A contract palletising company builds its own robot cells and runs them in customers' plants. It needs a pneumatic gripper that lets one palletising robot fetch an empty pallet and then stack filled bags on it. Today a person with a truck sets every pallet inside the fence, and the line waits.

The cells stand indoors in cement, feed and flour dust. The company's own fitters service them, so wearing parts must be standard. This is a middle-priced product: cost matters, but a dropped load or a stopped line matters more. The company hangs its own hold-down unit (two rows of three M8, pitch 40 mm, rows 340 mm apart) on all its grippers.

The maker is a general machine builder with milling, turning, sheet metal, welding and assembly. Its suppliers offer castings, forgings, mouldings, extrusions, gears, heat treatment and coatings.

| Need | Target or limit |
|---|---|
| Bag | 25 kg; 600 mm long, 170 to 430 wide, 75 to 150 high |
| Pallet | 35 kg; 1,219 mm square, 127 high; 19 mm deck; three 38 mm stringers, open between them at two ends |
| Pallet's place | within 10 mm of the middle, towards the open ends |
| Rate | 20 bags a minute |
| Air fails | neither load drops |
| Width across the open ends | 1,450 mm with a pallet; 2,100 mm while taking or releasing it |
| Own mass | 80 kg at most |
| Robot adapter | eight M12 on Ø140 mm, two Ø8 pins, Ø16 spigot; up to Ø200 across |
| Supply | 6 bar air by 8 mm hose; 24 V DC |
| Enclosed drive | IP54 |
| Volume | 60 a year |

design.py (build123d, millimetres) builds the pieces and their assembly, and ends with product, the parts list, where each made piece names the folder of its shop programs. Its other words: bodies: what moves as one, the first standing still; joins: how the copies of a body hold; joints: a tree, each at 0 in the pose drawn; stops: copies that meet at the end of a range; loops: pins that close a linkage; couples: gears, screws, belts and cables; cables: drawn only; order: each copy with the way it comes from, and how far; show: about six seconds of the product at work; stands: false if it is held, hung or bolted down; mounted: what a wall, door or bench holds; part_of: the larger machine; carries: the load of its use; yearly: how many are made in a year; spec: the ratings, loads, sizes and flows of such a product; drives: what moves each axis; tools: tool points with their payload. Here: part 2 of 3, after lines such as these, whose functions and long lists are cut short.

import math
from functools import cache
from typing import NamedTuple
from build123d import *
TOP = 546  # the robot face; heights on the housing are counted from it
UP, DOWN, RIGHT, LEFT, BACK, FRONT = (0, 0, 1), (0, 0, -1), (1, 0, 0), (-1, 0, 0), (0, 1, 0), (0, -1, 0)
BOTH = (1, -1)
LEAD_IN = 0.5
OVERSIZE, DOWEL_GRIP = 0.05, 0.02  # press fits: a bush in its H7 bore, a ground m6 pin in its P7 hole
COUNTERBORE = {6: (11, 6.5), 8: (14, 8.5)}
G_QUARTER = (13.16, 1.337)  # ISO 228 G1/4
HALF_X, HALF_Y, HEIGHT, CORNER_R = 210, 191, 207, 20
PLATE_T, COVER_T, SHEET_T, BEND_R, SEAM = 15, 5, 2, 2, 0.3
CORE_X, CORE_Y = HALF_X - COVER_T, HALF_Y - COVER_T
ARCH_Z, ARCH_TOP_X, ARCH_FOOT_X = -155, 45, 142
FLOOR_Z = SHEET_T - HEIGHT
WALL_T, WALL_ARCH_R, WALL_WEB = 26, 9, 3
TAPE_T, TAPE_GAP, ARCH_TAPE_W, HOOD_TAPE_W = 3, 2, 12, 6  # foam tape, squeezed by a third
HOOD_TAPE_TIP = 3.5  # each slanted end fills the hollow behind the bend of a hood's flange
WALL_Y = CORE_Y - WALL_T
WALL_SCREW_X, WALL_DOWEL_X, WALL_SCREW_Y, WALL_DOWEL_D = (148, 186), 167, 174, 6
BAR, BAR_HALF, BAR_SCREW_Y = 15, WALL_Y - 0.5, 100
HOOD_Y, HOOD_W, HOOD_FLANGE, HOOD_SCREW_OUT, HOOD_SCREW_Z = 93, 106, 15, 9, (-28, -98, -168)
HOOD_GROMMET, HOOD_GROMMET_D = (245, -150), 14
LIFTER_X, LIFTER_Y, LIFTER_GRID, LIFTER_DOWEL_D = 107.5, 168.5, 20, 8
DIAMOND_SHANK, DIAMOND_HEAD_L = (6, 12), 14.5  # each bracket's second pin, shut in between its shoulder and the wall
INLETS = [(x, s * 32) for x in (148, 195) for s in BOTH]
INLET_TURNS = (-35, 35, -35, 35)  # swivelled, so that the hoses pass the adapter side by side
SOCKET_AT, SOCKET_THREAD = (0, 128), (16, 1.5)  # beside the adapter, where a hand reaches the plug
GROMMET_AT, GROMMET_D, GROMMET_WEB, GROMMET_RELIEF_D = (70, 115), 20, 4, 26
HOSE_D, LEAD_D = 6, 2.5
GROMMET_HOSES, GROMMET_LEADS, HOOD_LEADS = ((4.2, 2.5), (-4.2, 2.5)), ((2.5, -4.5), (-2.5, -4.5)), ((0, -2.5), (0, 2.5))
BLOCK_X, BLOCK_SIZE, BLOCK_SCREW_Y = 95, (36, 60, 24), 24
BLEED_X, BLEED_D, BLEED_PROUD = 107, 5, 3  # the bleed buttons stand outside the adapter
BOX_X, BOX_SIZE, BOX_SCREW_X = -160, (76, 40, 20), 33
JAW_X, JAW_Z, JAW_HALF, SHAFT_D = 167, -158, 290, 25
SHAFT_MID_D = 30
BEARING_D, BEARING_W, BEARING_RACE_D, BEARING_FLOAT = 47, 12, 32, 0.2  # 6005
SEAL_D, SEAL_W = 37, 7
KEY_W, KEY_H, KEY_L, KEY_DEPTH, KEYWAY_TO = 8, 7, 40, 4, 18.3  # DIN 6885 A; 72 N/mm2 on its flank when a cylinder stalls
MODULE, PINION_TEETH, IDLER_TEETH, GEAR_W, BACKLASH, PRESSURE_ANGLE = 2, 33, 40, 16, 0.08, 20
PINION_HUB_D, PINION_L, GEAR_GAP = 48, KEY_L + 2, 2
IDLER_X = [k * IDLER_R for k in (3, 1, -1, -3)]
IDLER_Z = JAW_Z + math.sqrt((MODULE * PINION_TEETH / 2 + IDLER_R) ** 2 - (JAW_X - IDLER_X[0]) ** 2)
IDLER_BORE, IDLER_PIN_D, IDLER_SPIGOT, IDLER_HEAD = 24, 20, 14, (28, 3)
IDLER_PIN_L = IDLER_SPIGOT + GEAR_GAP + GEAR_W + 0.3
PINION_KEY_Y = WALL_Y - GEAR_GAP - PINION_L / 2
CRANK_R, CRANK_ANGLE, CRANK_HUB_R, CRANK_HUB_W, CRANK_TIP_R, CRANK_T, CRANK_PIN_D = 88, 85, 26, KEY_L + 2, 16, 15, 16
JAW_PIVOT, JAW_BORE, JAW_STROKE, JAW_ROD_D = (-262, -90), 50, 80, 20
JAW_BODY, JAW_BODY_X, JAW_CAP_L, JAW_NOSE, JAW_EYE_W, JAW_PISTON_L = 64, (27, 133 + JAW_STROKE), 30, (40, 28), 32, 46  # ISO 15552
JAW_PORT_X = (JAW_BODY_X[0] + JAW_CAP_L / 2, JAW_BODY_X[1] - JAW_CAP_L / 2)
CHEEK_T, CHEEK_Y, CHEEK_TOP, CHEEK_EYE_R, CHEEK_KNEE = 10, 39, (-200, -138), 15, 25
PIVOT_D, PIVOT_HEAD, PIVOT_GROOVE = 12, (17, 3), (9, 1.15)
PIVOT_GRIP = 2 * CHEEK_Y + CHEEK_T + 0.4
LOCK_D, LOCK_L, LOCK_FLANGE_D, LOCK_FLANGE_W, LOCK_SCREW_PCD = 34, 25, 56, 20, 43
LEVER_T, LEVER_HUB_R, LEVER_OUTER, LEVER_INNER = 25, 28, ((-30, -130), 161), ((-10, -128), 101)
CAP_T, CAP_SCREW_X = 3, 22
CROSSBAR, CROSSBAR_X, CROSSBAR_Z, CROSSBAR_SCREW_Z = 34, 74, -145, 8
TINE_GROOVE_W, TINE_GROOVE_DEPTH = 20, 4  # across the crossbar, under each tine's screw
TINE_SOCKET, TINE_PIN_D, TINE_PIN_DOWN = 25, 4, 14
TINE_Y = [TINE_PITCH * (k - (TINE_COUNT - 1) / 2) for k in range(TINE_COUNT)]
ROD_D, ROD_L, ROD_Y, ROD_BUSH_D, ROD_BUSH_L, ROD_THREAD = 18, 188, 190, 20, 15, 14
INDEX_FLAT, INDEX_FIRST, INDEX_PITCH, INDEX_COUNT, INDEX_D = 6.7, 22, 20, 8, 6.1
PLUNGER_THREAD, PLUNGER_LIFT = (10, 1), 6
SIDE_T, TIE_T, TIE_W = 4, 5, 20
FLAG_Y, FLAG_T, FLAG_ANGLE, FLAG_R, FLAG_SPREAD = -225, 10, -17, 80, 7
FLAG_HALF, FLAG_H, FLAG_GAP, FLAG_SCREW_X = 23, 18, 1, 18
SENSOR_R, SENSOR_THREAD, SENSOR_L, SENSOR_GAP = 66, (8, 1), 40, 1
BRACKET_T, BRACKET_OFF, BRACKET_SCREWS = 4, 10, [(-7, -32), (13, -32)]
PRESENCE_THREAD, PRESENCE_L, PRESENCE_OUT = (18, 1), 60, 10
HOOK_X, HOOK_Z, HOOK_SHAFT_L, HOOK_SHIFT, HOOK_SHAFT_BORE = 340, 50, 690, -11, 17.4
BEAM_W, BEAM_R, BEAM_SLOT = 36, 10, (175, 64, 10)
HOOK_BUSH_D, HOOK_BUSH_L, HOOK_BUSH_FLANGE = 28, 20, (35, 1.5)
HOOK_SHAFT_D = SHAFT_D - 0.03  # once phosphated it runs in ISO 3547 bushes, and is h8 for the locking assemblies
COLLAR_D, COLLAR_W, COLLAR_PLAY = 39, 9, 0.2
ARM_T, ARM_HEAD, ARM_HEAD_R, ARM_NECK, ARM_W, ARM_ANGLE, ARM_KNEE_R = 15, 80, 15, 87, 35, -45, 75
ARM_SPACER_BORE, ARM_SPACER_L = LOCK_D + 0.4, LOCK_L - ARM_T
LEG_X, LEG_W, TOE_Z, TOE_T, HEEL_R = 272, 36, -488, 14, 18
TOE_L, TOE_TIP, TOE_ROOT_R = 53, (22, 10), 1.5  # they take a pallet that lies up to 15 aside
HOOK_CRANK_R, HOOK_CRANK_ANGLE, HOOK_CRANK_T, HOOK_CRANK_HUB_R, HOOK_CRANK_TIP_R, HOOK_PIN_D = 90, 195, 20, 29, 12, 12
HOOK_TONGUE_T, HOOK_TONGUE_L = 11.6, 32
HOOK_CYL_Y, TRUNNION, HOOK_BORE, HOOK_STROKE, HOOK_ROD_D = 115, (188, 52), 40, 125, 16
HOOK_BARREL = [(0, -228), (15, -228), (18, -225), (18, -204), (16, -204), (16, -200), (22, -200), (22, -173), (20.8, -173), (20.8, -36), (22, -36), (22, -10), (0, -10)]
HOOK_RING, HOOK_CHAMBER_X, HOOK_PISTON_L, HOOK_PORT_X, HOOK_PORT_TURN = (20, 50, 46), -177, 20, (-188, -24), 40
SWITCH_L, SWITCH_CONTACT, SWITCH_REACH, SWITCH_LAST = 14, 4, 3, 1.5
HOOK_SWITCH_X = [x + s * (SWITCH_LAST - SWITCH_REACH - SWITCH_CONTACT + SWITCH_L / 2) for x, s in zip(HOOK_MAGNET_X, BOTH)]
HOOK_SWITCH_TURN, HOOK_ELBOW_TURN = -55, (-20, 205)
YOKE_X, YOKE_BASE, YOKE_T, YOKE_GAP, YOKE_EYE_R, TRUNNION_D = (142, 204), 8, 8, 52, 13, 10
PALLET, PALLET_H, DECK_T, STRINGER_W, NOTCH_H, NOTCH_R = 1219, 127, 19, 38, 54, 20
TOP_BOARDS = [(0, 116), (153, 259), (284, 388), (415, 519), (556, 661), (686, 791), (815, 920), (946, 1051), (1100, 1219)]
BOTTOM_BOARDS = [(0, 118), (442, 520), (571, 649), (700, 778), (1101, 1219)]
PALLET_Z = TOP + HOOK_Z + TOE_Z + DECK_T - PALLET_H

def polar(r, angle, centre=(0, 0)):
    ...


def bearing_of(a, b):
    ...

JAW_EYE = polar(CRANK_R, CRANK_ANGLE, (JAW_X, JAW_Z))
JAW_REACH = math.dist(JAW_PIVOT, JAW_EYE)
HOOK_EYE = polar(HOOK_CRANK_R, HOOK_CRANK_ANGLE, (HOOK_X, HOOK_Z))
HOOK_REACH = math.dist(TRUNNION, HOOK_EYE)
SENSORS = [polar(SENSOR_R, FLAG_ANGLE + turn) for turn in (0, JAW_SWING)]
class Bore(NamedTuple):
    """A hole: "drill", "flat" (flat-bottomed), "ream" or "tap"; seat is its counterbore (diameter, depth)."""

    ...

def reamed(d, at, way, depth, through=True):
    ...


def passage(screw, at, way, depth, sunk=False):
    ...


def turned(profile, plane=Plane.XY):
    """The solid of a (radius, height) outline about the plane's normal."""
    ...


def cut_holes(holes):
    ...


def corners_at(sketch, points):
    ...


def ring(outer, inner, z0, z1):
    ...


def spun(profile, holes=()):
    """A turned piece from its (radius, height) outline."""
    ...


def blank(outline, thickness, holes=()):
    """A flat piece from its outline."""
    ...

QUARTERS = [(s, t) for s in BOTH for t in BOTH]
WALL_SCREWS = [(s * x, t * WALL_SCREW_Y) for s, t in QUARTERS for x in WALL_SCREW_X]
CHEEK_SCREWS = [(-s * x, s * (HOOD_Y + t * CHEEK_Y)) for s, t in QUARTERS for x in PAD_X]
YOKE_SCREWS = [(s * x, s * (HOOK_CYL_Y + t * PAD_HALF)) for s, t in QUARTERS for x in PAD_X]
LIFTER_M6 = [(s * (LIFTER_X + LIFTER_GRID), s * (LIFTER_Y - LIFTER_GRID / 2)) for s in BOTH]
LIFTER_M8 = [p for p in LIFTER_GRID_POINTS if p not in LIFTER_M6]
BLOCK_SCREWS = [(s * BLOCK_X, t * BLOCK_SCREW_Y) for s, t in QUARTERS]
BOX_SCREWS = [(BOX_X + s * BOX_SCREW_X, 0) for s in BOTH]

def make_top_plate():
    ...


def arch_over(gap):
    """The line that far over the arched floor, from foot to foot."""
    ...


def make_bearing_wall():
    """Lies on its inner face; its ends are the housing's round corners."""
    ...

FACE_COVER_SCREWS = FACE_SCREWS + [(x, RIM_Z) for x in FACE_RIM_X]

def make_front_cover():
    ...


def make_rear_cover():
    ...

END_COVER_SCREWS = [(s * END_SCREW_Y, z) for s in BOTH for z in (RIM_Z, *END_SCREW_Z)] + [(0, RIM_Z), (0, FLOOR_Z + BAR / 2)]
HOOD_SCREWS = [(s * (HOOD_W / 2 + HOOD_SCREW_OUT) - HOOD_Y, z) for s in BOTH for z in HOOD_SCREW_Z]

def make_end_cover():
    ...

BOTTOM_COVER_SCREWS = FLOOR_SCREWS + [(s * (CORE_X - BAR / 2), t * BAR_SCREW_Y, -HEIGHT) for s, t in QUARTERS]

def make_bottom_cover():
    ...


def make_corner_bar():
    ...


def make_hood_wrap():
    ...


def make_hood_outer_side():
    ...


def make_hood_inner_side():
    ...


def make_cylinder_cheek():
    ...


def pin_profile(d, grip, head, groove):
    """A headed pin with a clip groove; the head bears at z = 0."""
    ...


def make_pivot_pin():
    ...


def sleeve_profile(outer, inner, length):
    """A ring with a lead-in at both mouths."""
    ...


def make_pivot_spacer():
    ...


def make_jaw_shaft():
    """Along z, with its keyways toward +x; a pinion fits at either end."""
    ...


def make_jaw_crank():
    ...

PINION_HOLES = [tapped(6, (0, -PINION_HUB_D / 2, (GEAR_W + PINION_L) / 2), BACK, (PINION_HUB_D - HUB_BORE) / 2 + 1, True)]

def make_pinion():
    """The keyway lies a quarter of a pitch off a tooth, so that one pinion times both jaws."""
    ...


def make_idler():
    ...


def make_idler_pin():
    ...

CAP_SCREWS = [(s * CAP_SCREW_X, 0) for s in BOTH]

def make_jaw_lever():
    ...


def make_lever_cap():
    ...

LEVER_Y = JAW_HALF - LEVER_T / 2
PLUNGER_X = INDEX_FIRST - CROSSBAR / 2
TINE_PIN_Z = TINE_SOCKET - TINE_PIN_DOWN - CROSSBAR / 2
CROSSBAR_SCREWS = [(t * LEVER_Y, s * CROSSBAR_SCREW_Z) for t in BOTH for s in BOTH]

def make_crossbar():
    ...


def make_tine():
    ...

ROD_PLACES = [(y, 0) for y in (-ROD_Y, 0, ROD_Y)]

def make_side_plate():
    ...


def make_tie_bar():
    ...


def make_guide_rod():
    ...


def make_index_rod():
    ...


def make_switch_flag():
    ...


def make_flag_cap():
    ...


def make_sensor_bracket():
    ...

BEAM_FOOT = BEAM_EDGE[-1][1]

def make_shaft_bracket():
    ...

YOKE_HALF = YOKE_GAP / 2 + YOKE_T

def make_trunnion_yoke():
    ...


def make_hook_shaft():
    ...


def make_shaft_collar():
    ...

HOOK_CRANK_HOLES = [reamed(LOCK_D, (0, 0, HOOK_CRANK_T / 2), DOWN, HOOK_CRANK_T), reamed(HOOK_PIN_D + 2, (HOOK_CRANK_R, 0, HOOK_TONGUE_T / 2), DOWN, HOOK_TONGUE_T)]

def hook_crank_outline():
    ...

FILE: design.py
@cache
def make_hook_crank():
    with BuildPart() as crank:
        extrude(hook_crank_outline(), HOOK_CRANK_T / 2, both=True)
        with Locations(*[(HOOK_CRANK_R, 0, s * (HOOK_TONGUE_T + HOOK_CRANK_T) / 2) for s in BOTH]):
            Box(2 * HOOK_TONGUE_L, 2 * HOOK_CRANK_HUB_R, HOOK_CRANK_T, mode=Mode.SUBTRACT)
        cut_holes(HOOK_CRANK_HOLES)
    return crank.part


ARM_HOLES = [reamed(LOCK_D, (0, 0, ARM_T), DOWN, ARM_T)]


def arm_outline():
    along = lambda u, v: polar(v, ARM_ANGLE + 90, polar(u, ARM_ANGLE))
    knee = lambda x, v: (x, x * math.tan(math.radians(ARM_ANGLE)) + v / math.cos(math.radians(ARM_ANGLE)))
    flank = lambda s: [along(-ARM_HEAD / 2, s * ARM_HEAD / 2), along(ARM_HEAD / 2, s * ARM_HEAD / 2), along(ARM_NECK, s * ARM_W / 2)]
    knees = [knee(LEG_X, -ARM_W / 2), knee(LEG_X + LEG_W, ARM_W / 2)]
    tip, sole = LEG_X - TOE_L, TOE_Z - TOE_T
    toe = [(LEG_X, TOE_Z), (tip + TOE_TIP[0], TOE_Z), (tip, TOE_Z - TOE_TIP[1]), (tip, sole), (LEG_X + LEG_W, sole)]
    with BuildSketch() as outline:
        Polygon(*flank(-1), knees[0], *toe, knees[1], *reversed(flank(1)), align=None)
        fillet(corners_at(outline, flank(1) + flank(-1)), ARM_HEAD_R)
        fillet(corners_at(outline, knees), ARM_KNEE_R)
        fillet(corners_at(outline, toe[-1:]), HEEL_R)
        fillet(corners_at(outline, toe[:-1]), TOE_ROOT_R)
    return outline.sketch


@cache
def make_hook_arm():
    return blank(arm_outline(), ARM_T, ARM_HOLES)


@cache
def make_arm_spacer():
    return spun(sleeve_profile(LOCK_FLANGE_D, ARM_SPACER_BORE, ARM_SPACER_L))


# Bought parts

CAP_HEADS = {4: (7, 4, 3), 5: (8.5, 5, 4), 6: (10, 6, 5), 8: (13, 8, 6)}
BUTTON_HEADS = {4: (7.6, 2.2, 2.5), 8: (14, 4.4, 5)}
NUTS = {8: (13, 4), 12: (18, 6), 16: (24, 8), 18: (24, 4)}
CLEVISES = {12: (24, 48, 14), 16: (32, 64, 19)}  # ISO 8140: width, pin to rod end, overhang
CLIPS = {9: (18.5, 1.1), 12: (23, 1.3)}


def socketed(profile, top, key, depth):
    with BuildPart() as screw:
        add(spun(profile))
        with BuildSketch(Plane.XY.offset(top)):
            RegularPolygon(key / 2, 6, major_radius=False)
        extrude(amount=-depth, mode=Mode.SUBTRACT)
    return screw.part


def shank(d, length):
    return [(0, -length), (d / 2 - 0.5, -length), (d / 2, 0.5 - length), (d / 2, 0)]


@cache
def make_cap_screw(d, length):
    head, high, key = CAP_HEADS[d]
    return socketed([*shank(d, length), (head / 2, 0), (head / 2, 0.9 * high), (head / 2 - 0.1 * high, high), (0, high)], high, key, 0.55 * high)


@cache
def make_button_screw(d, length):
    head, high, key = BUTTON_HEADS[d]
    return socketed([*shank(d, length), (head / 2, 0), (head / 2, 0.15 * high), (0.42 * head, 0.55 * high), (0.23 * head, high), (0, high)], high, key, 0.6 * high)


@cache
def make_set_screw(d, length):
    return socketed([*shank(d, length), (0, 0)], 0, d / 2, 0.4 * length)


@cache
def make_trunnion_screw():
    neck = YOKE_HALF - HOOK_RING[1] / 2 + 1
    return socketed([(0, -neck - 13), (4, -neck - 13), (4, -neck), (TRUNNION_D / 2, -neck), (TRUNNION_D / 2, 0), (8, 0), (8, 6), (7, 7), (0, 7)], 7, 5, 4)


@cache
def make_nut(d):
    flats, high = NUTS[d]
    with BuildPart() as nut:
        with BuildSketch():
            RegularPolygon(flats / 2, 6, major_radius=False)
            Circle(d / 2, mode=Mode.SUBTRACT)
        extrude(amount=high)
    return nut.part


@cache
def make_dowel(d, length):
    return spun([(0, 0), (0.4 * d, 0), (d / 2, d / 10), (d / 2, length - d / 10), (0.4 * d, length), (0, length)])


@cache
def make_diamond_pin():
    """The m6 shank lies under z = 0; the f7 head bears on two lands only, along y."""
    (shank_d, shank_l), d, r = DIAMOND_SHANK, LIFTER_DOWEL_D, LIFTER_DOWEL_D / 2 - 0.01
    with BuildPart() as pin:
        add(spun([(0, 0), (r, 0), (r, DIAMOND_HEAD_L - 1), (r - 0.3, DIAMOND_HEAD_L), (0, DIAMOND_HEAD_L)]))
        with BuildSketch():
            Polygon((0.45 * d, 0), (0, 0.65 * d), (-0.45 * d, 0), (0, -0.65 * d), align=None)
        extrude(amount=DIAMOND_HEAD_L, mode=Mode.INTERSECT)
        add(spun([*shank(shank_d, shank_l), (0, 0)]))
    return pin.part


@cache
def make_grommet(d, wall, leads=(), hoses=()):
    """Its rim lies under z = 0 and its lip behind the wall; it grips each hose and lead."""
    holes = [(p, HOSE_D) for p in hoses] + [(p, LEAD_D) for p in leads]
    r = d / 2 + 0.15
    return spun([(0, -1.5), (r + 2, -1.5), (r + 2, 0), (r, 0), (r, wall), (r + 0.6, wall), (r - 0.6, wall + 2.5), (0, wall + 2.5)], [Bore("drill", size, (x, -y, -1.5), UP, wall + 4, True) for (x, y), size in holes])


@cache
def make_arch_tape():
    with BuildPart() as tape:
        with BuildSketch(Plane.XZ):
            Polygon(*arch_over(0), *reversed(arch_over(TAPE_T)), align=None)
        extrude(amount=ARCH_TAPE_W / 2, both=True)
    return tape.part


@cache
def make_hood_tape():
    half = HOOD_W / 2 - SHEET_T
    with BuildPart() as tape:
        with BuildSketch(Plane.XZ):
            Polygon((-half - HOOD_TAPE_TIP, 0), (half + HOOD_TAPE_TIP, 0), (half, TAPE_T), (-half, TAPE_T), align=None)
        extrude(amount=HOOD_TAPE_W / 2, both=True)
    return tape.part


@cache
def make_ring(outer, inner, length):
    return spun(ring(outer, inner, 0, length))


@cache
def make_flanged_bush(outer, inner, length, flange):
    """The flange lies under z = 0."""
    return spun([(inner / 2, -flange[1]), (flange[0] / 2, -flange[1]), (flange[0] / 2, 0), (outer / 2, 0), (outer / 2, length), (inner / 2, length)])


@cache
def make_shaft_seal():
    return spun([(SEAL_D / 2 + 0.1, 0), (SEAL_D / 2 + 0.1, SEAL_W), (SHAFT_D / 2 + 0.5, SEAL_W), (SHAFT_D / 2 - 0.3, SEAL_W - 3), (SHAFT_D / 2 + 2, 1), (SHAFT_D / 2 + 2, SEAL_W - 2), (SEAL_D / 2 - 1.5, SEAL_W - 2), (SEAL_D / 2 - 1.5, 0)])


@cache
def make_key():
    with BuildPart() as key:
        with BuildSketch(Plane.YZ):
            SlotOverall(KEY_L, KEY_W, rotation=90)
        extrude(amount=KEY_H)
    return key.part


@cache
def make_clip(groove):
    outer, thick = CLIPS[groove]
    with BuildPart() as clip:
        with BuildSketch():
            Circle(outer / 2)
            Circle(groove / 2, mode=Mode.SUBTRACT)
            Rectangle(outer, 0.85 * groove, align=(Align.MIN, Align.CENTER), mode=Mode.SUBTRACT)
        extrude(amount=thick)
    return clip.part


@cache
def make_locking_assembly():
    """Drawn tightened; its sleeve rises from z = 0 into the hub."""
    r, sleeve, flange, split = (SHAFT_D - OVERSIZE) / 2, (LOCK_D + OVERSIZE) / 2, LOCK_FLANGE_D / 2, -LOCK_FLANGE_W / 2
    with BuildPart() as lock:
        add(spun([(r, -LOCK_FLANGE_W), (flange, -LOCK_FLANGE_W), (flange, split - 1), (flange - 3, split - 1), (flange - 3, split), (flange, split), (flange, 0), (sleeve, 0), (sleeve, LOCK_L), (r, LOCK_L)]))
        with BuildSketch(Plane.XY.offset(-LOCK_FLANGE_W)):
            with PolarLocations(LOCK_SCREW_PCD / 2, 6):
                Circle(5)
                RegularPolygon(2.5, 6, major_radius=False, mode=Mode.SUBTRACT)
        extrude(amount=-4)
    return lock.part


ALONG_X = Plane((0, 0, 0), x_dir=BACK, z_dir=RIGHT)


@cache
def make_clevis(d):
    """The pin lies along y at the origin, the rod comes from -x."""
    width, reach, over = CLEVISES[d]
    with BuildPart() as clevis:
        with BuildSketch(Plane.XZ) as fork:
            with Locations((over, 0)):
                Rectangle(over + 1.3 * width, width, align=(Align.MAX, Align.CENTER))
            fillet(fork.vertices().group_by(Axis.X)[-1], 0.4 * width)
            Circle(d / 2, mode=Mode.SUBTRACT)
        extrude(amount=width / 2, both=True)
        add(turned(ring(0.83 * width, 0, -reach, -width), ALONG_X))
        add(turned(ring(d, 0, -reach, -width), ALONG_X), mode=Mode.SUBTRACT)
        Box(2 * width, d, width, mode=Mode.SUBTRACT)
        with BuildSketch():
            Polygon((over, -d / 2 - 1), (over, d / 2 + 1), (over - 2, d / 2), (over - 2, -d / 2), align=None)
        extrude(amount=width / 2, both=True, mode=Mode.SUBTRACT)
    return clevis.part


CLEVIS_GROOVES = {12: (9, 1.15), 16: (12, 1.35)}


@cache
def make_clevis_pin(d):
    return spun(pin_profile(d - 0.05, CLEVISES[d][0] + 0.3, (d + 5, 3), CLEVIS_GROOVES[d]))


JAW_CHAMBER = (JAW_BODY_X[0] + JAW_CAP_L, JAW_BODY_X[1] - JAW_CAP_L)


@cache
def make_jaw_cylinder():
    """Along x from its rear eye."""
    with BuildPart() as barrel:
        for x, length, side in ((JAW_BODY_X[0], JAW_CAP_L, JAW_BODY), (JAW_CHAMBER[0], JAW_CHAMBER[1] - JAW_CHAMBER[0], JAW_BODY - 4), (JAW_CHAMBER[1], JAW_CAP_L, JAW_BODY)):
            with BuildSketch(Plane.YZ.offset(x)):
                RectangleRounded(side, side, 8)
            extrude(amount=length)
        add(turned(ring(JAW_NOSE[0], 0, JAW_BODY_X[1], JAW_BODY_X[1] + JAW_NOSE[1]), ALONG_X))
        with BuildSketch(Plane.XZ):
            Circle(PIVOT_D)
            Rectangle(JAW_BODY_X[0], 2 * PIVOT_D, align=(Align.MIN, Align.CENTER))
            Circle(PIVOT_D / 2, mode=Mode.SUBTRACT)
        extrude(amount=JAW_EYE_W / 2, both=True)
        add([turned(ring(JAW_BORE, 0, *JAW_CHAMBER), ALONG_X), turned(ring(JAW_ROD_D + 0.1, 0, JAW_CHAMBER[0] - JAW_CAP_L + 8, JAW_REACH), ALONG_X)], mode=Mode.SUBTRACT)
        cut_holes([Bore("flat", G_QUARTER[0], (x, 0, JAW_BODY / 2), DOWN, 12) for x in JAW_PORT_X])
        cut_holes([Bore("flat", 6, (x, 0, JAW_BODY / 2), DOWN, JAW_BODY / 2) for x in JAW_PORT_X])
    return barrel.part


def piston_rod(bore, piston, rod_d, thread_d, reach):
    """Along x; the lock nut and the clevis sit on its thread."""
    end = reach - CLEVISES[thread_d][1]
    neck = end - NUTS[thread_d][1] - 2
    r = bore / 2 - 0.05
    with BuildPart() as rod:
        add(turned([(0, piston[0]), (r, piston[0]), (r, piston[1]), (rod_d / 2, piston[1]), (rod_d / 2, neck), (thread_d / 2, neck), (thread_d / 2, neck + 2 * thread_d), (0, neck + 2 * thread_d)], ALONG_X))
    return rod.part


@cache
def make_jaw_piston():
    return piston_rod(JAW_BORE, (JAW_CHAMBER[1] - JAW_PISTON_L, JAW_CHAMBER[1]), JAW_ROD_D, CRANK_PIN_D, JAW_REACH)


HOOK_CAP_R, HOOK_TUBE_R = HOOK_BARREL[6][0], HOOK_BARREL[8][0]
HOOK_PORT_WAY = (0, *polar(-1, HOOK_PORT_TURN))


@cache
def make_hook_cylinder():
    """Along x, with the trunnion ring at the origin and the ports between +y and +z."""
    long, wide, high = HOOK_RING
    with BuildPart() as barrel:
        add(turned(HOOK_BARREL, ALONG_X))
        with BuildSketch(Plane.YZ):
            RectangleRounded(wide, high, 15)
        extrude(amount=long / 2, both=True)
        add([turned(ring(HOOK_BORE, 0, HOOK_CHAMBER_X, HOOK_CHAMBER_X + HOOK_PISTON_L + HOOK_STROKE), ALONG_X), turned(ring(HOOK_ROD_D + 0.1, 0, HOOK_PORT_X[0] - 4, long), ALONG_X)], mode=Mode.SUBTRACT)
        cut_holes([Bore("flat", 8, (0, s * wide / 2, 0), (0, -s, 0), 14) for s in BOTH])
        cut_holes([Bore("flat", G_QUARTER[0], (x, *polar(HOOK_CAP_R, HOOK_PORT_TURN)), HOOK_PORT_WAY, 10) for x in HOOK_PORT_X])
        cut_holes([Bore("flat", 4, (x, *polar(HOOK_CAP_R, HOOK_PORT_TURN)), HOOK_PORT_WAY, HOOK_CAP_R) for x in HOOK_PORT_X])
    return barrel.part


@cache
def make_hook_piston():
    return piston_rod(HOOK_BORE, (HOOK_CHAMBER_X, HOOK_CHAMBER_X + HOOK_PISTON_L), HOOK_ROD_D, HOOK_PIN_D, HOOK_REACH)


@cache
def make_reed_switch():
    """On a spring clip round the barrel, toward -z."""
    with BuildPart() as switch:
        add(turned(ring(2 * HOOK_TUBE_R + 1, 2 * HOOK_TUBE_R, -3, 3), ALONG_X))
        with Locations((0, 0, HOOK_TUBE_R)):
            Box(8, 30, 12, mode=Mode.SUBTRACT)
        with Locations((0, 0, -HOOK_TUBE_R - 3.2)):
            Box(SWITCH_L, 6, 6)
    return switch.part


PLUNGER_HEX, PLUNGER_NECK, PLUNGER_KNOB = 5, 17, 29


@cache
def make_plunger_body():
    with BuildPart() as body:
        add(spun(ring(PLUNGER_THREAD[0], 0, -7, PLUNGER_NECK)))
        with BuildSketch():
            RegularPolygon(6, 6, major_radius=False)
        extrude(amount=PLUNGER_HEX)
        add(spun([(0, -7), (3.03, -7), (3.03, 0), (4, 0), (4, PLUNGER_LIFT + 3), (2.03, PLUNGER_LIFT + 3), (2.03, PLUNGER_NECK), (0, PLUNGER_NECK)]), mode=Mode.SUBTRACT)
    return body.part


@cache
def make_plunger_pin():
    tip = INDEX_FLAT - CROSSBAR / 2 - PLUNGER_LIFT + 1
    return spun([(0, tip), (2.5, tip), (3, tip + 0.5), (3, 0), (3.95, 0), (3.95, 3), (2, 3), (2, PLUNGER_NECK), (5, PLUNGER_NECK), (5, PLUNGER_KNOB - 6), (9, PLUNGER_KNOB - 4), (9, PLUNGER_KNOB - 1), (6, PLUNGER_KNOB), (0, PLUNGER_KNOB)])


def elbow(body, port_z, port_l, port_d, tube):
    """A push-in fitting that stands on z = 0, with its port toward +x."""
    with BuildPart() as fitting:
        add(spun(body))
        add(turned([(0, 0), (port_d / 2, 0), (port_d / 2, port_l - 3), (port_d / 2 - 2, port_l - 3), (port_d / 2 - 2, port_l - 1.5), (port_d / 2 - 0.5, port_l - 1.5), (port_d / 2 - 0.5, port_l), (0, port_l)], Plane((0, 0, port_z), x_dir=BACK, z_dir=RIGHT)))
        cut_holes([Bore("flat", 5, (0, 0, body[0][1]), UP, port_z - body[0][1] + 1), Bore("flat", 4, (port_l, 0, port_z), LEFT, port_l), Bore("flat", tube, (port_l, 0, port_z), LEFT, port_l / 2)])
    return fitting.part


PORT_STUB = [(0, -7), (G_QUARTER[0] / 2, -7), (G_QUARTER[0] / 2, 0), (8, 0)]
ELBOW_Z, ELBOW_L, CONNECTOR_L = 11, 22, 16


@cache
def make_flow_control():
    return elbow([*PORT_STUB, (8, 8), (9, 8), (9, 28), (7, 28), (7, 36), (2.5, 36), (2.5, 43), (4.5, 43), (4.5, 49), (0, 49)], 20, 38, 14, 8)


@cache
def make_elbow():
    return elbow([*PORT_STUB, (8, 18), (0, 18)], ELBOW_Z, ELBOW_L, 12, HOSE_D)


@cache
def make_connector():
    return spun([(2.5, -7), *PORT_STUB[1:], (8, 6), (6, 6), (6, CONNECTOR_L), (3, CONNECTOR_L), (3, 2), (2.5, 2)])


BLOCK_OUTLET_X = 10


@cache
def make_check_valve():
    """Hangs under z = 0: two inlets below, two outlets on each side; the bleed button stands up through the top plate."""
    long, wide, high = BLOCK_SIZE
    with BuildPart() as block:
        Box(long, wide, high, align=(Align.CENTER, Align.CENTER, Align.MAX))
        with Locations((BLOCK_X - BLEED_X, 0)):
            Cylinder(BLEED_D / 2, PLATE_T + BLEED_PROUD, align=(Align.CENTER, Align.CENTER, Align.MIN))
        cut_holes([passage(4, (0, s * BLOCK_SCREW_Y, 0), DOWN, high) for s in BOTH])
        cut_holes([Bore("flat", 6, (s * BLOCK_OUTLET_X, 0, -high), UP, high / 2 + 3) for s in BOTH])
        cut_holes([Bore("flat", 6, (s * BLOCK_OUTLET_X, wide / 2, -high / 2), FRONT, wide) for s in BOTH])
    return block.part


BOX_PORTS = [(x, y) for y in (-10, 10) for x in (-21, -7, 7, 21)]
PLUG_L, TRUNK_L = 24, 8


@cache
def make_distributor():
    long, wide, high = BOX_SIZE
    with BuildPart() as box:
        Box(long, wide, high, align=(Align.CENTER, Align.CENTER, Align.MAX))
        fillet(box.edges().filter_by(Axis.Z), 5)
        add(turned(ring(10, 0, 0, wide / 2 + TRUNK_L), Plane((0, 0, -high / 2), z_dir=BACK)))
        cut_holes([passage(4, (s * BOX_SCREW_X, 0, 0), DOWN, high) for s in BOTH])
        cut_holes([Bore("flat", SENSOR_THREAD[0], (x, y, -high), UP, 8) for x, y in BOX_PORTS])
    return box.part


@cache
def make_sensor_plug():
    return spun([(0, -6), (4, -6), (4, 0), (5, 0), (5, 8), (4.5, 8), (4.5, 18), (2.5, PLUG_L), (0, PLUG_L)])


SOCKET_L = 16


@cache
def make_socket():
    """Screwed in from below, flush with the top plate."""
    with BuildPart() as socket:
        add(spun([(0, -SOCKET_L), (5, -SOCKET_L), (5, -5), (0, -5)]))
        with BuildSketch():
            RegularPolygon(9.5, 6, major_radius=False)
        extrude(amount=-5)
        add(spun(ring(SOCKET_THREAD[0], 12, 0, PLATE_T)))
        add(spun(ring(8, 0, 0, PLATE_T - 1)))
    return socket.part


@cache
def make_sensor(d, length):
    return spun(ring(d, 0, 0, length))


@cache
def make_pallet():
    with BuildPart() as pallet:
        for y in (0, (PALLET - STRINGER_W) / 2, PALLET - STRINGER_W):
            with BuildSketch(Plane.XZ.offset(PALLET / 2 - y)):
                with Locations((0, PALLET_H / 2)):
                    Rectangle(PALLET, PALLET_H - 2 * DECK_T)
                for a, b in (BOTTOM_BOARDS[:2], BOTTOM_BOARDS[-2:]):
                    with Locations(((a[1] + b[0] - PALLET) / 2, 0)):
                        RectangleRounded(b[0] - a[1], 2 * NOTCH_H, NOTCH_R, mode=Mode.SUBTRACT)
            extrude(amount=-STRINGER_W)
        for boards, z in ((TOP_BOARDS, PALLET_H - DECK_T), (BOTTOM_BOARDS, 0)):
            for a, b in boards:
                with Locations((a - PALLET / 2, 0, z)):
                    Box(b - a, PALLET, DECK_T, align=(Align.MIN, Align.CENTER, Align.MIN))
    return pallet.part


# Where the copies stand. Most repeat after half a turn about z: the right side comes first.


def at(x, y, z, way=UP, x_dir=None):
    """A place with the piece's z along way."""
    return Plane((x, y, z), x_dir=x_dir or (BACK if way[0] else RIGHT), z_dir=way).location


def outward(t):
    return 0, t, 0


def twice(*spots, frames=None):
    return [frame * spot for frame in frames or SIDES for spot in spots]


def mesh_phase(centre, teeth, phase, next_centre, next_teeth):
    line = bearing_of(centre, next_centre)
    return line + 180 + 180 / next_teeth - (phase - line) * teeth / next_teeth


HEAD = Pos(0, 0, TOP)
SIDES = [HEAD, HEAD * Rot(0, 0, 180)]
JAWS = twice(Pos(JAW_X, 0, JAW_Z))
BARS = twice(Pos(CROSSBAR_X, 0, CROSSBAR_Z), frames=JAWS)
SLIDES = twice(Pos(-CROSSBAR / 2, 0, 0), frames=BARS)
CRANKS = twice(Rot(0, -CRANK_ANGLE, 0), frames=JAWS)
JAW_CYLINDERS = twice(Pos(JAW_PIVOT[0], HOOD_Y, JAW_PIVOT[1]) * Rot(0, -bearing_of(JAW_PIVOT, JAW_EYE), 0))
HOOKS = twice(Pos(HOOK_X, 0, HOOK_Z))
HOOK_CRANKS = twice(Pos(0, HOOK_CYL_Y, 0) * Rot(0, -HOOK_CRANK_ANGLE, 0), frames=HOOKS)
HOOK_CYLINDERS = twice(Pos(TRUNNION[0], HOOK_CYL_Y, TRUNNION[1]) * Rot(0, -bearing_of(TRUNNION, HOOK_EYE), 0))
HOOD_ENTRIES = twice(at(HOOD_GROMMET[0], -HOOD_W / 2 - HOOD_Y, HOOD_GROMMET[1], BACK))
GEAR_Y = GEAR_GAP + GEAR_W - WALL_Y
PINIONS = [HEAD * at(s * JAW_X, GEAR_GAP - WALL_Y, JAW_Z, BACK) * Rot(0, 0, -90 - a) for s, a in zip(BOTH, (CRANK_ANGLE, 180 - CRANK_ANGLE))]
IDLER_PHASES = [mesh_phase((JAW_X, JAW_Z), PINION_TEETH, CRANK_ANGLE + 90, (IDLER_X[0], IDLER_Z), IDLER_TEETH)]
for x, next_x in zip(IDLER_X, IDLER_X[1:]):
    IDLER_PHASES.append(mesh_phase((x, IDLER_Z), IDLER_TEETH, IDLER_PHASES[-1], (next_x, IDLER_Z), IDLER_TEETH))
ARM_Y = [HOOK_SHIFT + t * (HOOK_SHAFT_L / 2 - ARM_T) for t in BOTH]  # inner faces
ARM_HUBS = twice(*[at(0, y - t * ARM_SPACER_L, 0, outward(t)) for y, t in zip(ARM_Y, BOTH)], frames=HOOKS)
BEAM_Y = LIFTER_Y - BEAM_W / 2
COLLAR_Y = BEAM_Y - HOOK_BUSH_FLANGE[1] - COLLAR_PLAY
BRACKET_Y = -HALF_Y - BRACKET_OFF
SENSOR_Y = FLAG_Y + FLAG_T / 2 + SENSOR_GAP
UNDER = -PLATE_T
SET_SCREW_L, COLLAR_SCREW_L, WASHER_T = 8, 6, 2.5

places = {
    "Top plate": [HEAD],
    "Bearing wall": twice(at(0, -WALL_Y, 0, FRONT)),
    "Wall dowel": twice(*[at(s * WALL_DOWEL_X, -WALL_SCREW_Y, UNDER - 11) for s in BOTH]),
    "Wall screw": [HEAD * at(*p, -COUNTERBORE[6][1]) for p in WALL_SCREWS],
    "Front cover": [HEAD * at(0, -CORE_Y, 0, FRONT)],
    "Rear cover": [SIDES[1] * at(0, -CORE_Y, 0, FRONT)],
    "Face cover screw": twice(*[at(x, -HALF_Y, z, FRONT) for x, z in FACE_COVER_SCREWS]),
    "End cover": twice(at(CORE_X, 0, 0, RIGHT)),
    "End cover screw": twice(*[at(HALF_X, y, z, RIGHT) for y, z in END_COVER_SCREWS]),
    "Bottom cover": [HEAD],
    "Arch tape": twice(Pos(0, -WALL_Y - WALL_T / 2, 0)),
    "Hood tape": twice(*[at(HALF_X, -HOOD_Y, z, RIGHT) for z in (-HOOD_TAPE_W / 2, HOOD_TAPE_W / 2 - HEIGHT)]),
    "Corner bar": twice(Pos(CORE_X - BAR / 2, 0, FLOOR_Z + BAR / 2)),
    "Bottom cover screw": [HEAD * at(*p, DOWN) for p in BOTTOM_COVER_SCREWS],
    "Hood wrap": twice(at(0, HOOD_W / 2 - SHEET_T - HOOD_Y, 0, FRONT)),
    "Hood outer side": twice(at(0, SHEET_T - HOOD_W / 2 - HOOD_Y, 0, FRONT)),
    "Hood inner side": twice(at(0, HOOD_W / 2 - SHEET_T - HOOD_Y, 0, FRONT)),
    "Hood screw": twice(*[at(HALF_X + SHEET_T, y, z, RIGHT) for y, z in HOOD_SCREWS]),
    "Hood grommet": HOOD_ENTRIES[:1],
    "Hood plug": HOOD_ENTRIES[1:],
    "Plate grommet": twice(at(*GROMMET_AT, 0, DOWN)),
    "Cylinder cheek": twice(*[at(0, HOOD_Y + t * CHEEK_Y + CHEEK_T / 2, 0, FRONT) for t in BOTH]),
    "Cheek screw": [HEAD * at(*p, -COUNTERBORE[6][1]) for p in CHEEK_SCREWS],
    "Pivot pin": twice(at(0, CHEEK_Y + CHEEK_T / 2, 0, FRONT), frames=JAW_CYLINDERS),
    "Pivot clip": twice(at(0, CHEEK_Y + CHEEK_T / 2 - PIVOT_GRIP, 0, FRONT), frames=JAW_CYLINDERS),
    "Pivot spacer": twice(*[at(0, t * (CHEEK_Y - CHEEK_T / 2), 0, outward(-t)) for t in BOTH], frames=JAW_CYLINDERS),
    "Jaw cylinder": JAW_CYLINDERS,
    "Jaw piston rod": JAW_CYLINDERS,
    "Jaw cylinder elbow": twice(*[Pos(x, 0, JAW_BODY / 2) for x in JAW_PORT_X], frames=JAW_CYLINDERS),
    "Jaw clevis": twice(Pos(JAW_REACH, 0, 0), frames=JAW_CYLINDERS),
    "Jaw clevis nut": twice(at(JAW_REACH - CLEVISES[16][1], 0, 0, LEFT), frames=JAW_CYLINDERS),
    "Jaw clevis pin": twice(at(JAW_REACH, CLEVISES[16][0] / 2, 0, FRONT), frames=JAW_CYLINDERS),
    "Jaw clevis clip": twice(at(JAW_REACH, -CLEVISES[16][0] / 2 - 0.3, 0, FRONT, LEFT), frames=JAW_CYLINDERS),
    "Jaw shaft": twice(at(0, 0, 0, BACK), frames=CRANKS),
    "Crank key": twice(at(SHAFT_MID_D / 2 - KEY_DEPTH, HOOD_Y, 0, BACK), frames=CRANKS),
    "Pinion key": [crank * at(SHAFT_MID_D / 2 - KEY_DEPTH, -s * PINION_KEY_Y, 0, BACK) for crank, s in zip(CRANKS, BOTH)],
    "Jaw crank": twice(at(0, HOOD_Y, 0, FRONT), frames=CRANKS),
    "Jaw crank bush": twice(at(CRANK_R, HOOD_Y + CRANK_T / 2, 0, FRONT), frames=CRANKS),
    "Crank set screw": twice(at(-SHAFT_MID_D / 2 - SET_SCREW_L, HOOD_Y, 0, LEFT), frames=CRANKS),
    "Pinion": PINIONS,
    "Pinion set screw": twice(at(0, -SHAFT_MID_D / 2 - SET_SCREW_L, PINION_HOLES[0].at[2], FRONT), frames=PINIONS),
    "Idler": [HEAD * at(x, GEAR_Y, IDLER_Z, FRONT) * Rot(0, 0, a) for x, a in zip(IDLER_X, IDLER_PHASES)],
    "Idler bush": [HEAD * at(x, GEAR_GAP - WALL_Y, IDLER_Z, BACK) for x in IDLER_X],
    "Idler pin": [HEAD * at(x, -WALL_Y - IDLER_SPIGOT, IDLER_Z, BACK) for x in IDLER_X],
    "Idler screw": [HEAD * at(x, IDLER_PIN_L + IDLER_HEAD[1] - WALL_Y - IDLER_SPIGOT, IDLER_Z, BACK) for x in IDLER_X],
    "Bearing inner ring": twice(*[at(0, t * WALL_Y, 0, outward(t)) for t in BOTH], frames=JAWS),
    "Bearing outer ring": twice(*[at(0, t * WALL_Y, 0, outward(t)) for t in BOTH], frames=JAWS),
    "Shaft seal": twice(*[at(0, t * (CORE_Y - SEAL_W), 0, outward(t)) for t in BOTH], frames=JAWS),
    "Lever locking assembly": twice(*[at(0, t * (JAW_HALF - LEVER_T), 0, outward(t)) for t in BOTH], frames=JAWS),
    "Jaw lever": twice(*[at(0, t * LEVER_Y + LEVER_T / 2, 0, FRONT) for t in BOTH], frames=JAWS),
    "Lever cap": twice(*[at(0, t * JAW_HALF, 0, outward(t)) for t in BOTH], frames=JAWS),
    "Cap screw": twice(*[at(x, t * (JAW_HALF + CAP_T), 0, outward(t)) for t in BOTH for x, _ in CAP_SCREWS], frames=JAWS),
    "Crossbar": BARS,
    "Crossbar screw": twice(*[at(COUNTERBORE[6][1] - CROSSBAR / 2, y, z, LEFT) for y, z in CROSSBAR_SCREWS], frames=BARS),
    "Tine": twice(*[Pos(0, y, TINE_SOCKET - CROSSBAR / 2) for y in TINE_Y], frames=BARS),
    "Tine screw": twice(*[Pos(0, y, CROSSBAR / 2 - TINE_GROOVE_DEPTH) for y in TINE_Y], frames=BARS),
    "Tine pin": twice(*[at(-16, y, TINE_PIN_Z, RIGHT) for y in TINE_Y], frames=BARS),
    "Guide bush": twice(*[at(s * (CROSSBAR / 2 - LEAD_IN - ROD_BUSH_L), t * ROD_Y, 0, (s, 0, 0)) for s, t in QUARTERS], frames=BARS),
    "Index plunger": twice(Pos(PLUNGER_X, 0, CROSSBAR / 2), frames=BARS),
    "Plunger pin": twice(Pos(PLUNGER_X, 0, CROSSBAR / 2), frames=BARS),
    "Side plate": twice(at(-SIDE_T, 0, 0, RIGHT), frames=SLIDES),
    "Guide rod": twice(*[at(0, t * ROD_Y, 0, RIGHT) for t in BOTH], frames=SLIDES),
    "Index rod": twice(at(0, 0, 0, RIGHT), frames=SLIDES),
    "Tie bar": twice(at(ROD_L, 0, 0, RIGHT), frames=SLIDES),
    "Side plate screw": twice(*[at(-SIDE_T, y, z, LEFT) for y, z in ROD_PLACES], frames=SLIDES),
    "Tie bar screw": twice(*[at(ROD_L + TIE_T, y, z, RIGHT) for y, z in ROD_PLACES], frames=SLIDES),
    "Switch flag": [JAWS[0] * at(0, FLAG_Y + FLAG_T / 2, 0, FRONT)],
    "Flag cap": [JAWS[0] * at(0, FLAG_Y + FLAG_T / 2, 0, FRONT)],
    "Flag screw": [JAWS[0] * at(s * FLAG_SCREW_X, FLAG_Y, FLAG_H) for s in BOTH],
    "Sensor bracket": [JAWS[0] * at(0, BRACKET_Y, 0, FRONT)],
    "Bracket spacer": [JAWS[0] * at(x, -HALF_Y, z, FRONT) for x, z in BRACKET_SCREWS],
    "Sensor bracket screw": [JAWS[0] * at(x, BRACKET_Y - BRACKET_T, z, FRONT) for x, z in BRACKET_SCREWS],
    "Jaw sensor": [JAWS[0] * at(x, SENSOR_Y, z, BACK) for x, z in SENSORS],
    "Jaw sensor nut": [JAWS[0] * at(x, y, z, way) for y, way in ((BRACKET_Y, BACK), (BRACKET_Y - BRACKET_T, FRONT)) for x, z in SENSORS],
    "Presence sensor": [HEAD * at(0, 0, ARCH_Z - PRESENCE_OUT)],
    "Presence sensor nut": [HEAD * at(0, 0, ARCH_Z + SHEET_T), HEAD * at(0, 0, ARCH_Z, DOWN)],
    "Flow control": [HEAD * at(*p, 0, UP, LEFT) * Rot(0, 0, turn) for p, turn in zip(INLETS, INLET_TURNS)],
    "Hose connector": [HEAD * at(*p, UNDER, DOWN) for p in INLETS],
    "Check valve": twice(Pos(BLOCK_X, 0, UNDER) * Rot(0, 0, 180)),
    "Check valve screw": [HEAD * at(*p, UNDER - BLOCK_SIZE[2], DOWN) for p in BLOCK_SCREWS],
    "Sensor distributor": [HEAD * Pos(BOX_X, 0, UNDER)],
    "Distributor screw": [HEAD * at(*p, UNDER - BOX_SIZE[2], DOWN) for p in BOX_SCREWS],

    "Sensor plug": [HEAD * at(BOX_X + x, y, UNDER - BOX_SIZE[2], DOWN) for x, y in BOX_PORTS[:-1]],
    "Signal socket": [HEAD * Pos(*SOCKET_AT, UNDER)],
    "Shaft bracket": twice(*[at(0, t * LIFTER_Y + BEAM_W / 2, 0, FRONT) for t in BOTH]),
    "Bracket dowel": twice(*[at(LIFTER_X, t * LIFTER_Y - LIFTER_GRID / 2, 22, DOWN) for t in BOTH]),
    "Bracket diamond pin": twice(*[at(LIFTER_X, t * LIFTER_Y + LIFTER_GRID / 2, 0, DOWN, BACK) for t in BOTH]),
    "Bracket screw": [HEAD * at(*p, BEAM_FOOT - COUNTERBORE[8][1]) for p in LIFTER_M8],
    "Small bracket screw": [HEAD * at(*p, BEAM_FOOT - COUNTERBORE[8][1] + WASHER_T) for p in LIFTER_M6],
    "Bracket washer": [HEAD * at(*p, BEAM_FOOT - COUNTERBORE[8][1]) for p in LIFTER_M6],
    "Hook bush": twice(*[at(0, t * BEAM_Y, 0, outward(t)) for t in BOTH], frames=HOOKS),
    "Hook shaft": twice(at(0, HOOK_SHIFT - HOOK_SHAFT_L / 2, 0, BACK), frames=HOOKS),
    "Shaft collar": twice(*[at(0, t * COLLAR_Y, 0, outward(-t)) for t in BOTH], frames=HOOKS),
    "Collar screw": twice(*[at(HOOK_SHAFT_D / 2 + COLLAR_SCREW_L, t * (COLLAR_Y - COLLAR_W / 2), 0, RIGHT) for t in BOTH], frames=HOOKS),
    "Hook crank": twice(at(0, 0, 0, FRONT), frames=HOOK_CRANKS),
    "Hook crank bush": twice(at(HOOK_CRANK_R, 5, 0, FRONT), frames=HOOK_CRANKS),
    "Crank locking assembly": twice(at(0, -HOOK_CRANK_T / 2, 0, BACK), frames=HOOK_CRANKS),
    "Arm locking assembly": ARM_HUBS,
    "Arm spacer": ARM_HUBS,
    "Hook arm": twice(at(0, ARM_Y[0] + ARM_T, 0, FRONT), at(0, ARM_Y[1], 0, FRONT), frames=HOOKS),
    "Trunnion yoke": twice(at(0, HOOK_CYL_Y, 0, FRONT)),
    "Yoke screw": [HEAD * at(*p, YOKE_BASE) for p in YOKE_SCREWS],
    "Trunnion bush": twice(*[at(0, t * YOKE_GAP / 2, 0, outward(t)) for t in BOTH], frames=HOOK_CYLINDERS),
    "Trunnion screw": twice(*[at(0, t * (YOKE_HALF + 1), 0, outward(t)) for t in BOTH], frames=HOOK_CYLINDERS),
    "Hook cylinder": HOOK_CYLINDERS,
    "Hook piston rod": HOOK_CYLINDERS,
    "Hook cylinder elbow": twice(*[Rot(HOOK_PORT_TURN, 0, 0) * Pos(x, HOOK_CAP_R, 0) * Rot(0, -a, 0) * at(0, 0, 0, BACK) for x, a in zip(HOOK_PORT_X, HOOK_ELBOW_TURN)], frames=HOOK_CYLINDERS),
    "Reed switch": twice(*[Pos(x, 0, 0) * Rot(HOOK_SWITCH_TURN, 0, 0) for x in HOOK_SWITCH_X], frames=HOOK_CYLINDERS),
    "Hook clevis": twice(Pos(HOOK_REACH, 0, 0), frames=HOOK_CYLINDERS),
    "Hook clevis nut": twice(at(HOOK_REACH - CLEVISES[12][1], 0, 0, LEFT), frames=HOOK_CYLINDERS),
    "Hook clevis pin": twice(at(HOOK_REACH, -CLEVISES[12][0] / 2, 0, BACK), frames=HOOK_CYLINDERS),
    "Hook clevis clip": twice(at(HOOK_REACH, CLEVISES[12][0] / 2 + 0.3, 0, BACK, DOWN), frames=HOOK_CYLINDERS),
    "Pallet": [Pos(0, 0, PALLET_Z)],
}

if __name__ == "__main__":
    assembly = Compound(children=[
        *[place * make_top_plate() for place in places["Top plate"]],  # Top plate
        *[place * make_bearing_wall() for place in places["Bearing wall"]],  # Bearing wall
        *[place * make_dowel(WALL_DOWEL_D, 24) for place in places["Wall dowel"]],  # Wall dowel
        *[place * make_cap_screw(6, 20) for place in places["Wall screw"]],  # Wall screw
        *[place * make_front_cover() for place in places["Front cover"]],  # Front cover
        *[place * make_rear_cover() for place in places["Rear cover"]],  # Rear cover
        *[place * make_button_screw(4, 12) for place in places["Face cover screw"]],  # Face cover screw
        *[place * make_end_cover() for place in places["End cover"]],  # End cover
        *[place * make_button_screw(4, 12) for place in places["End cover screw"]],  # End cover screw
        *[place * make_bottom_cover() for place in places["Bottom cover"]],  # Bottom cover
        *[place * make_arch_tape() for place in places["Arch tape"]],  # Arch tape
        *[place * make_hood_tape() for place in places["Hood tape"]],  # Hood tape
        *[place * make_corner_bar() for place in places["Corner bar"]],  # Corner bar
        *[place * make_button_screw(4, 8) for place in places["Bottom cover screw"]],  # Bottom cover screw
        *[place * make_hood_wrap() for place in places["Hood wrap"]],  # Hood wrap
        *[place * make_hood_outer_side() for place in places["Hood outer side"]],  # Hood outer side
        *[place * make_hood_inner_side() for place in places["Hood inner side"]],  # Hood inner side
        *[place * make_button_screw(4, 8) for place in places["Hood screw"]],  # Hood screw
        *[place * make_grommet(HOOD_GROMMET_D, SHEET_T, HOOD_LEADS) for place in places["Hood grommet"]],  # Hood grommet
        *[place * make_grommet(HOOD_GROMMET_D, SHEET_T) for place in places["Hood plug"]],  # Hood plug
        *[place * make_grommet(GROMMET_D, GROMMET_WEB, GROMMET_LEADS, GROMMET_HOSES) for place in places["Plate grommet"]],  # Plate grommet
        *[place * make_cylinder_cheek() for place in places["Cylinder cheek"]],  # Cylinder cheek
        *[place * make_cap_screw(6, 20) for place in places["Cheek screw"]],  # Cheek screw
        *[place * make_pivot_pin() for place in places["Pivot pin"]],  # Pivot pin
        *[place * make_clip(9) for place in places["Pivot clip"]],  # Pivot clip
        *[place * make_pivot_spacer() for place in places["Pivot spacer"]],  # Pivot spacer
        *[place * make_jaw_cylinder() for place in places["Jaw cylinder"]],  # Jaw cylinder
        *[place * make_jaw_piston() for place in places["Jaw piston rod"]],  # Jaw piston rod
        *[place * make_elbow() for place in places["Jaw cylinder elbow"]],  # Jaw cylinder elbow
        *[place * make_clevis(16) for place in places["Jaw clevis"]],  # Jaw clevis
        *[place * make_nut(16) for place in places["Jaw clevis nut"]],  # Jaw clevis nut
        *[place * make_clevis_pin(16) for place in places["Jaw clevis pin"]],  # Jaw clevis pin
        *[place * make_clip(12) for place in places["Jaw clevis clip"]],  # Jaw clevis clip
        *[place * make_jaw_shaft() for place in places["Jaw shaft"]],  # Jaw shaft
        *[place * make_key() for place in places["Crank key"]],  # Crank key
        *[place * make_key() for place in places["Pinion key"]],  # Pinion key
        *[place * make_jaw_crank() for place in places["Jaw crank"]],  # Jaw crank
        *[place * make_ring(CRANK_PIN_D + 2 + OVERSIZE, CRANK_PIN_D + 0.03, CRANK_T) for place in places["Jaw crank bush"]],  # Jaw crank bush
        *[place * make_set_screw(6, SET_SCREW_L) for place in places["Crank set screw"]],  # Crank set screw
        *[place * make_pinion() for place in places["Pinion"]],  # Pinion
        *[place * make_set_screw(6, SET_SCREW_L) for place in places["Pinion set screw"]],  # Pinion set screw
        *[place * make_idler() for place in places["Idler"]],  # Idler
        *[place * make_flanged_bush(IDLER_BORE + OVERSIZE, IDLER_PIN_D + 0.03, GEAR_W - GEAR_GAP, (IDLER_HEAD[0], GEAR_GAP)) for place in places["Idler bush"]],  # Idler bush
        *[place * make_idler_pin() for place in places["Idler pin"]],  # Idler pin
        *[place * make_cap_screw(8, 45) for place in places["Idler screw"]],  # Idler screw
        *[place * make_ring(BEARING_RACE_D, SHAFT_D, BEARING_W) for place in places["Bearing inner ring"]],  # Bearing inner ring
        *[place * make_ring(BEARING_D, BEARING_RACE_D + 0.1, BEARING_W) for place in places["Bearing outer ring"]],  # Bearing outer ring
        *[place * make_shaft_seal() for place in places["Shaft seal"]],  # Shaft seal
        *[place * make_locking_assembly() for place in places["Lever locking assembly"]],  # Lever locking assembly
        *[place * make_jaw_lever() for place in places["Jaw lever"]],  # Jaw lever
        *[place * make_lever_cap() for place in places["Lever cap"]],  # Lever cap
        *[place * make_button_screw(4, 10) for place in places["Cap screw"]],  # Cap screw
        *[place * make_crossbar() for place in places["Crossbar"]],  # Crossbar
        *[place * make_cap_screw(6, 40) for place in places["Crossbar screw"]],  # Crossbar screw
        *[place * make_tine() for place in places["Tine"]],  # Tine
        *[place * make_cap_screw(6, 12) for place in places["Tine screw"]],  # Tine screw
        *[place * make_ring(TINE_PIN_D + OVERSIZE, 2.4, 32) for place in places["Tine pin"]],  # Tine pin
        *[place * make_ring(ROD_BUSH_D + OVERSIZE, ROD_D + 0.1, ROD_BUSH_L) for place in places["Guide bush"]],  # Guide bush
        *[place * make_plunger_body() for place in places["Index plunger"]],  # Index plunger
        *[place * make_plunger_pin() for place in places["Plunger pin"]],  # Plunger pin
        *[place * make_side_plate() for place in places["Side plate"]],  # Side plate
        *[place * make_guide_rod() for place in places["Guide rod"]],  # Guide rod
        *[place * make_index_rod() for place in places["Index rod"]],  # Index rod
        *[place * make_tie_bar() for place in places["Tie bar"]],  # Tie bar
        *[place * make_button_screw(8, 16) for place in places["Side plate screw"]],  # Side plate screw
        *[place * make_button_screw(8, 16) for place in places["Tie bar screw"]],  # Tie bar screw
        *[place * make_switch_flag() for place in places["Switch flag"]],  # Switch flag
        *[place * make_flag_cap() for place in places["Flag cap"]],  # Flag cap
        *[place * make_cap_screw(4, 25) for place in places["Flag screw"]],  # Flag screw
        *[place * make_sensor_bracket() for place in places["Sensor bracket"]],  # Sensor bracket
        *[place * make_ring(10, 5.3, BRACKET_OFF) for place in places["Bracket spacer"]],  # Bracket spacer
        *[place * make_cap_screw(5, 30) for place in places["Sensor bracket screw"]],  # Sensor bracket screw
        *[place * make_sensor(SENSOR_THREAD[0], SENSOR_L) for place in places["Jaw sensor"]],  # Jaw sensor
        *[place * make_nut(8) for place in places["Jaw sensor nut"]],  # Jaw sensor nut
        *[place * make_sensor(PRESENCE_THREAD[0], PRESENCE_L) for place in places["Presence sensor"]],  # Presence sensor
        *[place * make_nut(18) for place in places["Presence sensor nut"]],  # Presence sensor nut
        *[place * make_flow_control() for place in places["Flow control"]],  # Flow control
        *[place * make_connector() for place in places["Hose connector"]],  # Hose connector
        *[place * make_check_valve() for place in places["Check valve"]],  # Check valve
        *[place * make_cap_screw(4, 30) for place in places["Check valve screw"]],  # Check valve screw
        *[place * make_distributor() for place in places["Sensor distributor"]],  # Sensor distributor
        *[place * make_cap_screw(4, 25) for place in places["Distributor screw"]],  # Distributor screw
        *[place * make_sensor_plug() for place in places["Sensor plug"]],  # Sensor plug
        *[place * make_socket() for place in places["Signal socket"]],  # Signal socket
        *[place * make_shaft_bracket() for place in places["Shaft bracket"]],  # Shaft bracket
        *[place * make_dowel(LIFTER_DOWEL_D, 32) for place in places["Bracket dowel"]],  # Bracket dowel
        *[place * make_diamond_pin() for place in places["Bracket diamond pin"]],  # Bracket diamond pin
        *[place * make_cap_screw(8, 35) for place in places["Bracket screw"]],  # Bracket screw
        *[place * make_cap_screw(6, 35) for place in places["Small bracket screw"]],  # Small bracket screw
        *[place * make_ring(13, 6.4, WASHER_T) for place in places["Bracket washer"]],  # Bracket washer
        *[place * make_flanged_bush(HOOK_BUSH_D + OVERSIZE, SHAFT_D + 0.08, HOOK_BUSH_L, HOOK_BUSH_FLANGE) for place in places["Hook bush"]],  # Hook bush
        *[place * make_hook_shaft() for place in places["Hook shaft"]],  # Hook shaft
        *[place * make_shaft_collar() for place in places["Shaft collar"]],  # Shaft collar
        *[place * make_set_screw(5, COLLAR_SCREW_L) for place in places["Collar screw"]],  # Collar screw
        *[place * make_hook_crank() for place in places["Hook crank"]],  # Hook crank
        *[place * make_ring(HOOK_PIN_D + 2 + OVERSIZE, HOOK_PIN_D + 0.03, 10) for place in places["Hook crank bush"]],  # Hook crank bush
        *[place * make_locking_assembly() for place in places["Crank locking assembly"]],  # Crank locking assembly
        *[place * make_locking_assembly() for place in places["Arm locking assembly"]],  # Arm locking assembly
        *[place * make_arm_spacer() for place in places["Arm spacer"]],  # Arm spacer
        *[place * make_hook_arm() for place in places["Hook arm"]],  # Hook arm
        *[place * make_trunnion_yoke() for place in places["Trunnion yoke"]],  # Trunnion yoke
        *[place * make_cap_screw(6, 20) for place in places["Yoke screw"]],  # Yoke screw
        *[place * make_ring(TRUNNION_D + 2 + OVERSIZE, TRUNNION_D + 0.06, YOKE_T) for place in places["Trunnion bush"]],  # Trunnion bush
        *[place * make_trunnion_screw() for place in places["Trunnion screw"]],  # Trunnion screw
        *[place * make_hook_cylinder() for place in places["Hook cylinder"]],  # Hook cylinder
        *[place * make_hook_piston() for place in places["Hook piston rod"]],  # Hook piston rod
        *[place * make_elbow() for place in places["Hook cylinder elbow"]],  # Hook cylinder elbow
        *[place * make_reed_switch() for place in places["Reed switch"]],  # Reed switch
        *[place * make_clevis(12) for place in places["Hook clevis"]],  # Hook clevis
        *[place * make_nut(12) for place in places["Hook clevis nut"]],  # Hook clevis nut
        *[place * make_clevis_pin(12) for place in places["Hook clevis pin"]],  # Hook clevis pin
        *[place * make_clip(9) for place in places["Hook clevis clip"]],  # Hook clevis clip
        *[place * make_pallet() for place in places["Pallet"]],  # Pallet
    ])


# The product


def of(*names, side=None):
    """The copies of these pieces: all, or those of the right (0) or the left (1) side."""
    found = []
    for name in names:
        numbers = range(1, len(places[name]) + 1)
        half = len(numbers) // 2
        found += [f"{name}-{k}" for k in (numbers if side is None else numbers[side * half:(side + 1) * half])]
    return found


def place_of(copy):
    name, _, number = copy.rpartition("-")
    return places[name][int(number) - 1]


def point(frame, p=(0, 0, 0)):
    return [round(v, 3) for v in (frame * Pos(*p)).position]


def heading(frame, way):
    return [round(v, 4) + 0 for v in ((frame * Pos(*way)).position - frame.position).normalized()]


def joined(name, hosts, how):
    """Each copy with the copy that holds it; both run in the same order."""
    if isinstance(hosts, str):
        hosts = of(hosts)
        hosts = [h for h in hosts for _ in range(len(places[name]) // len(hosts))]
    return [[copy, host, how] for copy, host in zip(of(name), hosts)]


def fit(copies, way=UP, travel=50):
    """Steps that bring copies in along one of their own axes; those from one direction go in together."""
    ways = {}
    for copy in copies:
        ways.setdefault(tuple(heading(place_of(copy), way)), []).append(copy)
    return [{"put": group, "from": list(direction), "travel": travel} for direction, group in ways.items()]


def bring(copies, side, *moves):
    """A step along straight moves, given for the right side."""
    s = BOTH[side]
    return {"put": copies, "path": [[s * x, s * y, z] for x, y, z in moves]}


def group(name, first, *steps):
    return {"group": name, "steps": [{"put": first}, *steps]}


def idler_steps(k):
    return [group(f"idler {k}", [f"Idler-{k}"], *fit([f"Idler bush-{k}"], DOWN)), bring([f"@idler {k}"], 0, (0, 40, 0))]


def shaft_group(i):
    hand, bearings = HANDS[i], zip(of("Bearing inner ring", side=i), of("Bearing outer ring", side=i))
    return [
        group(f"{hand} crank", of("Jaw crank", side=i), *fit(of("Jaw crank bush", side=i))),
        group(
            f"{hand} shaft", of("Jaw shaft", side=i),
            *fit(of("Crank key", "Pinion key", side=i), RIGHT, 20),
            bring([f"@{hand} crank"], i, (0, 230, 0)), *fit(of("Crank set screw", side=i)),
            *fit(of("Pinion", side=i), DOWN, 180), *fit(of("Pinion set screw", side=i)),
            *[step for pair in bearings for step in fit(pair, UP, 150)],
        ),
    ]


def cylinder_steps(kind, i):
    """A cylinder with its clevis, built aside."""
    return group(
        f"{HANDS[i]} {kind.lower()} cylinder", of(f"{kind} cylinder", f"{kind} piston rod", side=i),
        *fit(of(f"{kind} clevis nut", side=i), DOWN), *fit(of(f"{kind} clevis", side=i), RIGHT),
        *(fit(of("Reed switch", side=i), DOWN) if kind == "Hook" else []), *fit(of(f"{kind} cylinder elbow", side=i)),
    )


def jaw_cylinder_steps(i):
    """The cylinder is pinned between its cheeks aside. It slides in at the open end, in sight, until its fork straddles the crank."""
    hand, cheeks, spacers = HANDS[i], of("Cylinder cheek", side=i), of("Pivot spacer", side=i)
    return [
        cylinder_steps("Jaw", i),
        group(
            f"{hand} jaw drive", of("Pivot pin", side=i),
            *[bring([piece], i, (0, -110, 0)) for piece in (cheeks[0], spacers[0], f"@{hand} jaw cylinder", spacers[1], cheeks[1])],
            *fit(of("Pivot clip", side=i), LEFT, 30),
        ),
        bring([f"@{hand} jaw drive"], i, (0, 0, -3), (-470, 0, 0)), *fit(of("Cheek screw", side=i)),
        *fit(of("Jaw clevis pin", side=i), DOWN, 130), *fit(of("Jaw clevis clip", side=i), LEFT, 60),
    ]
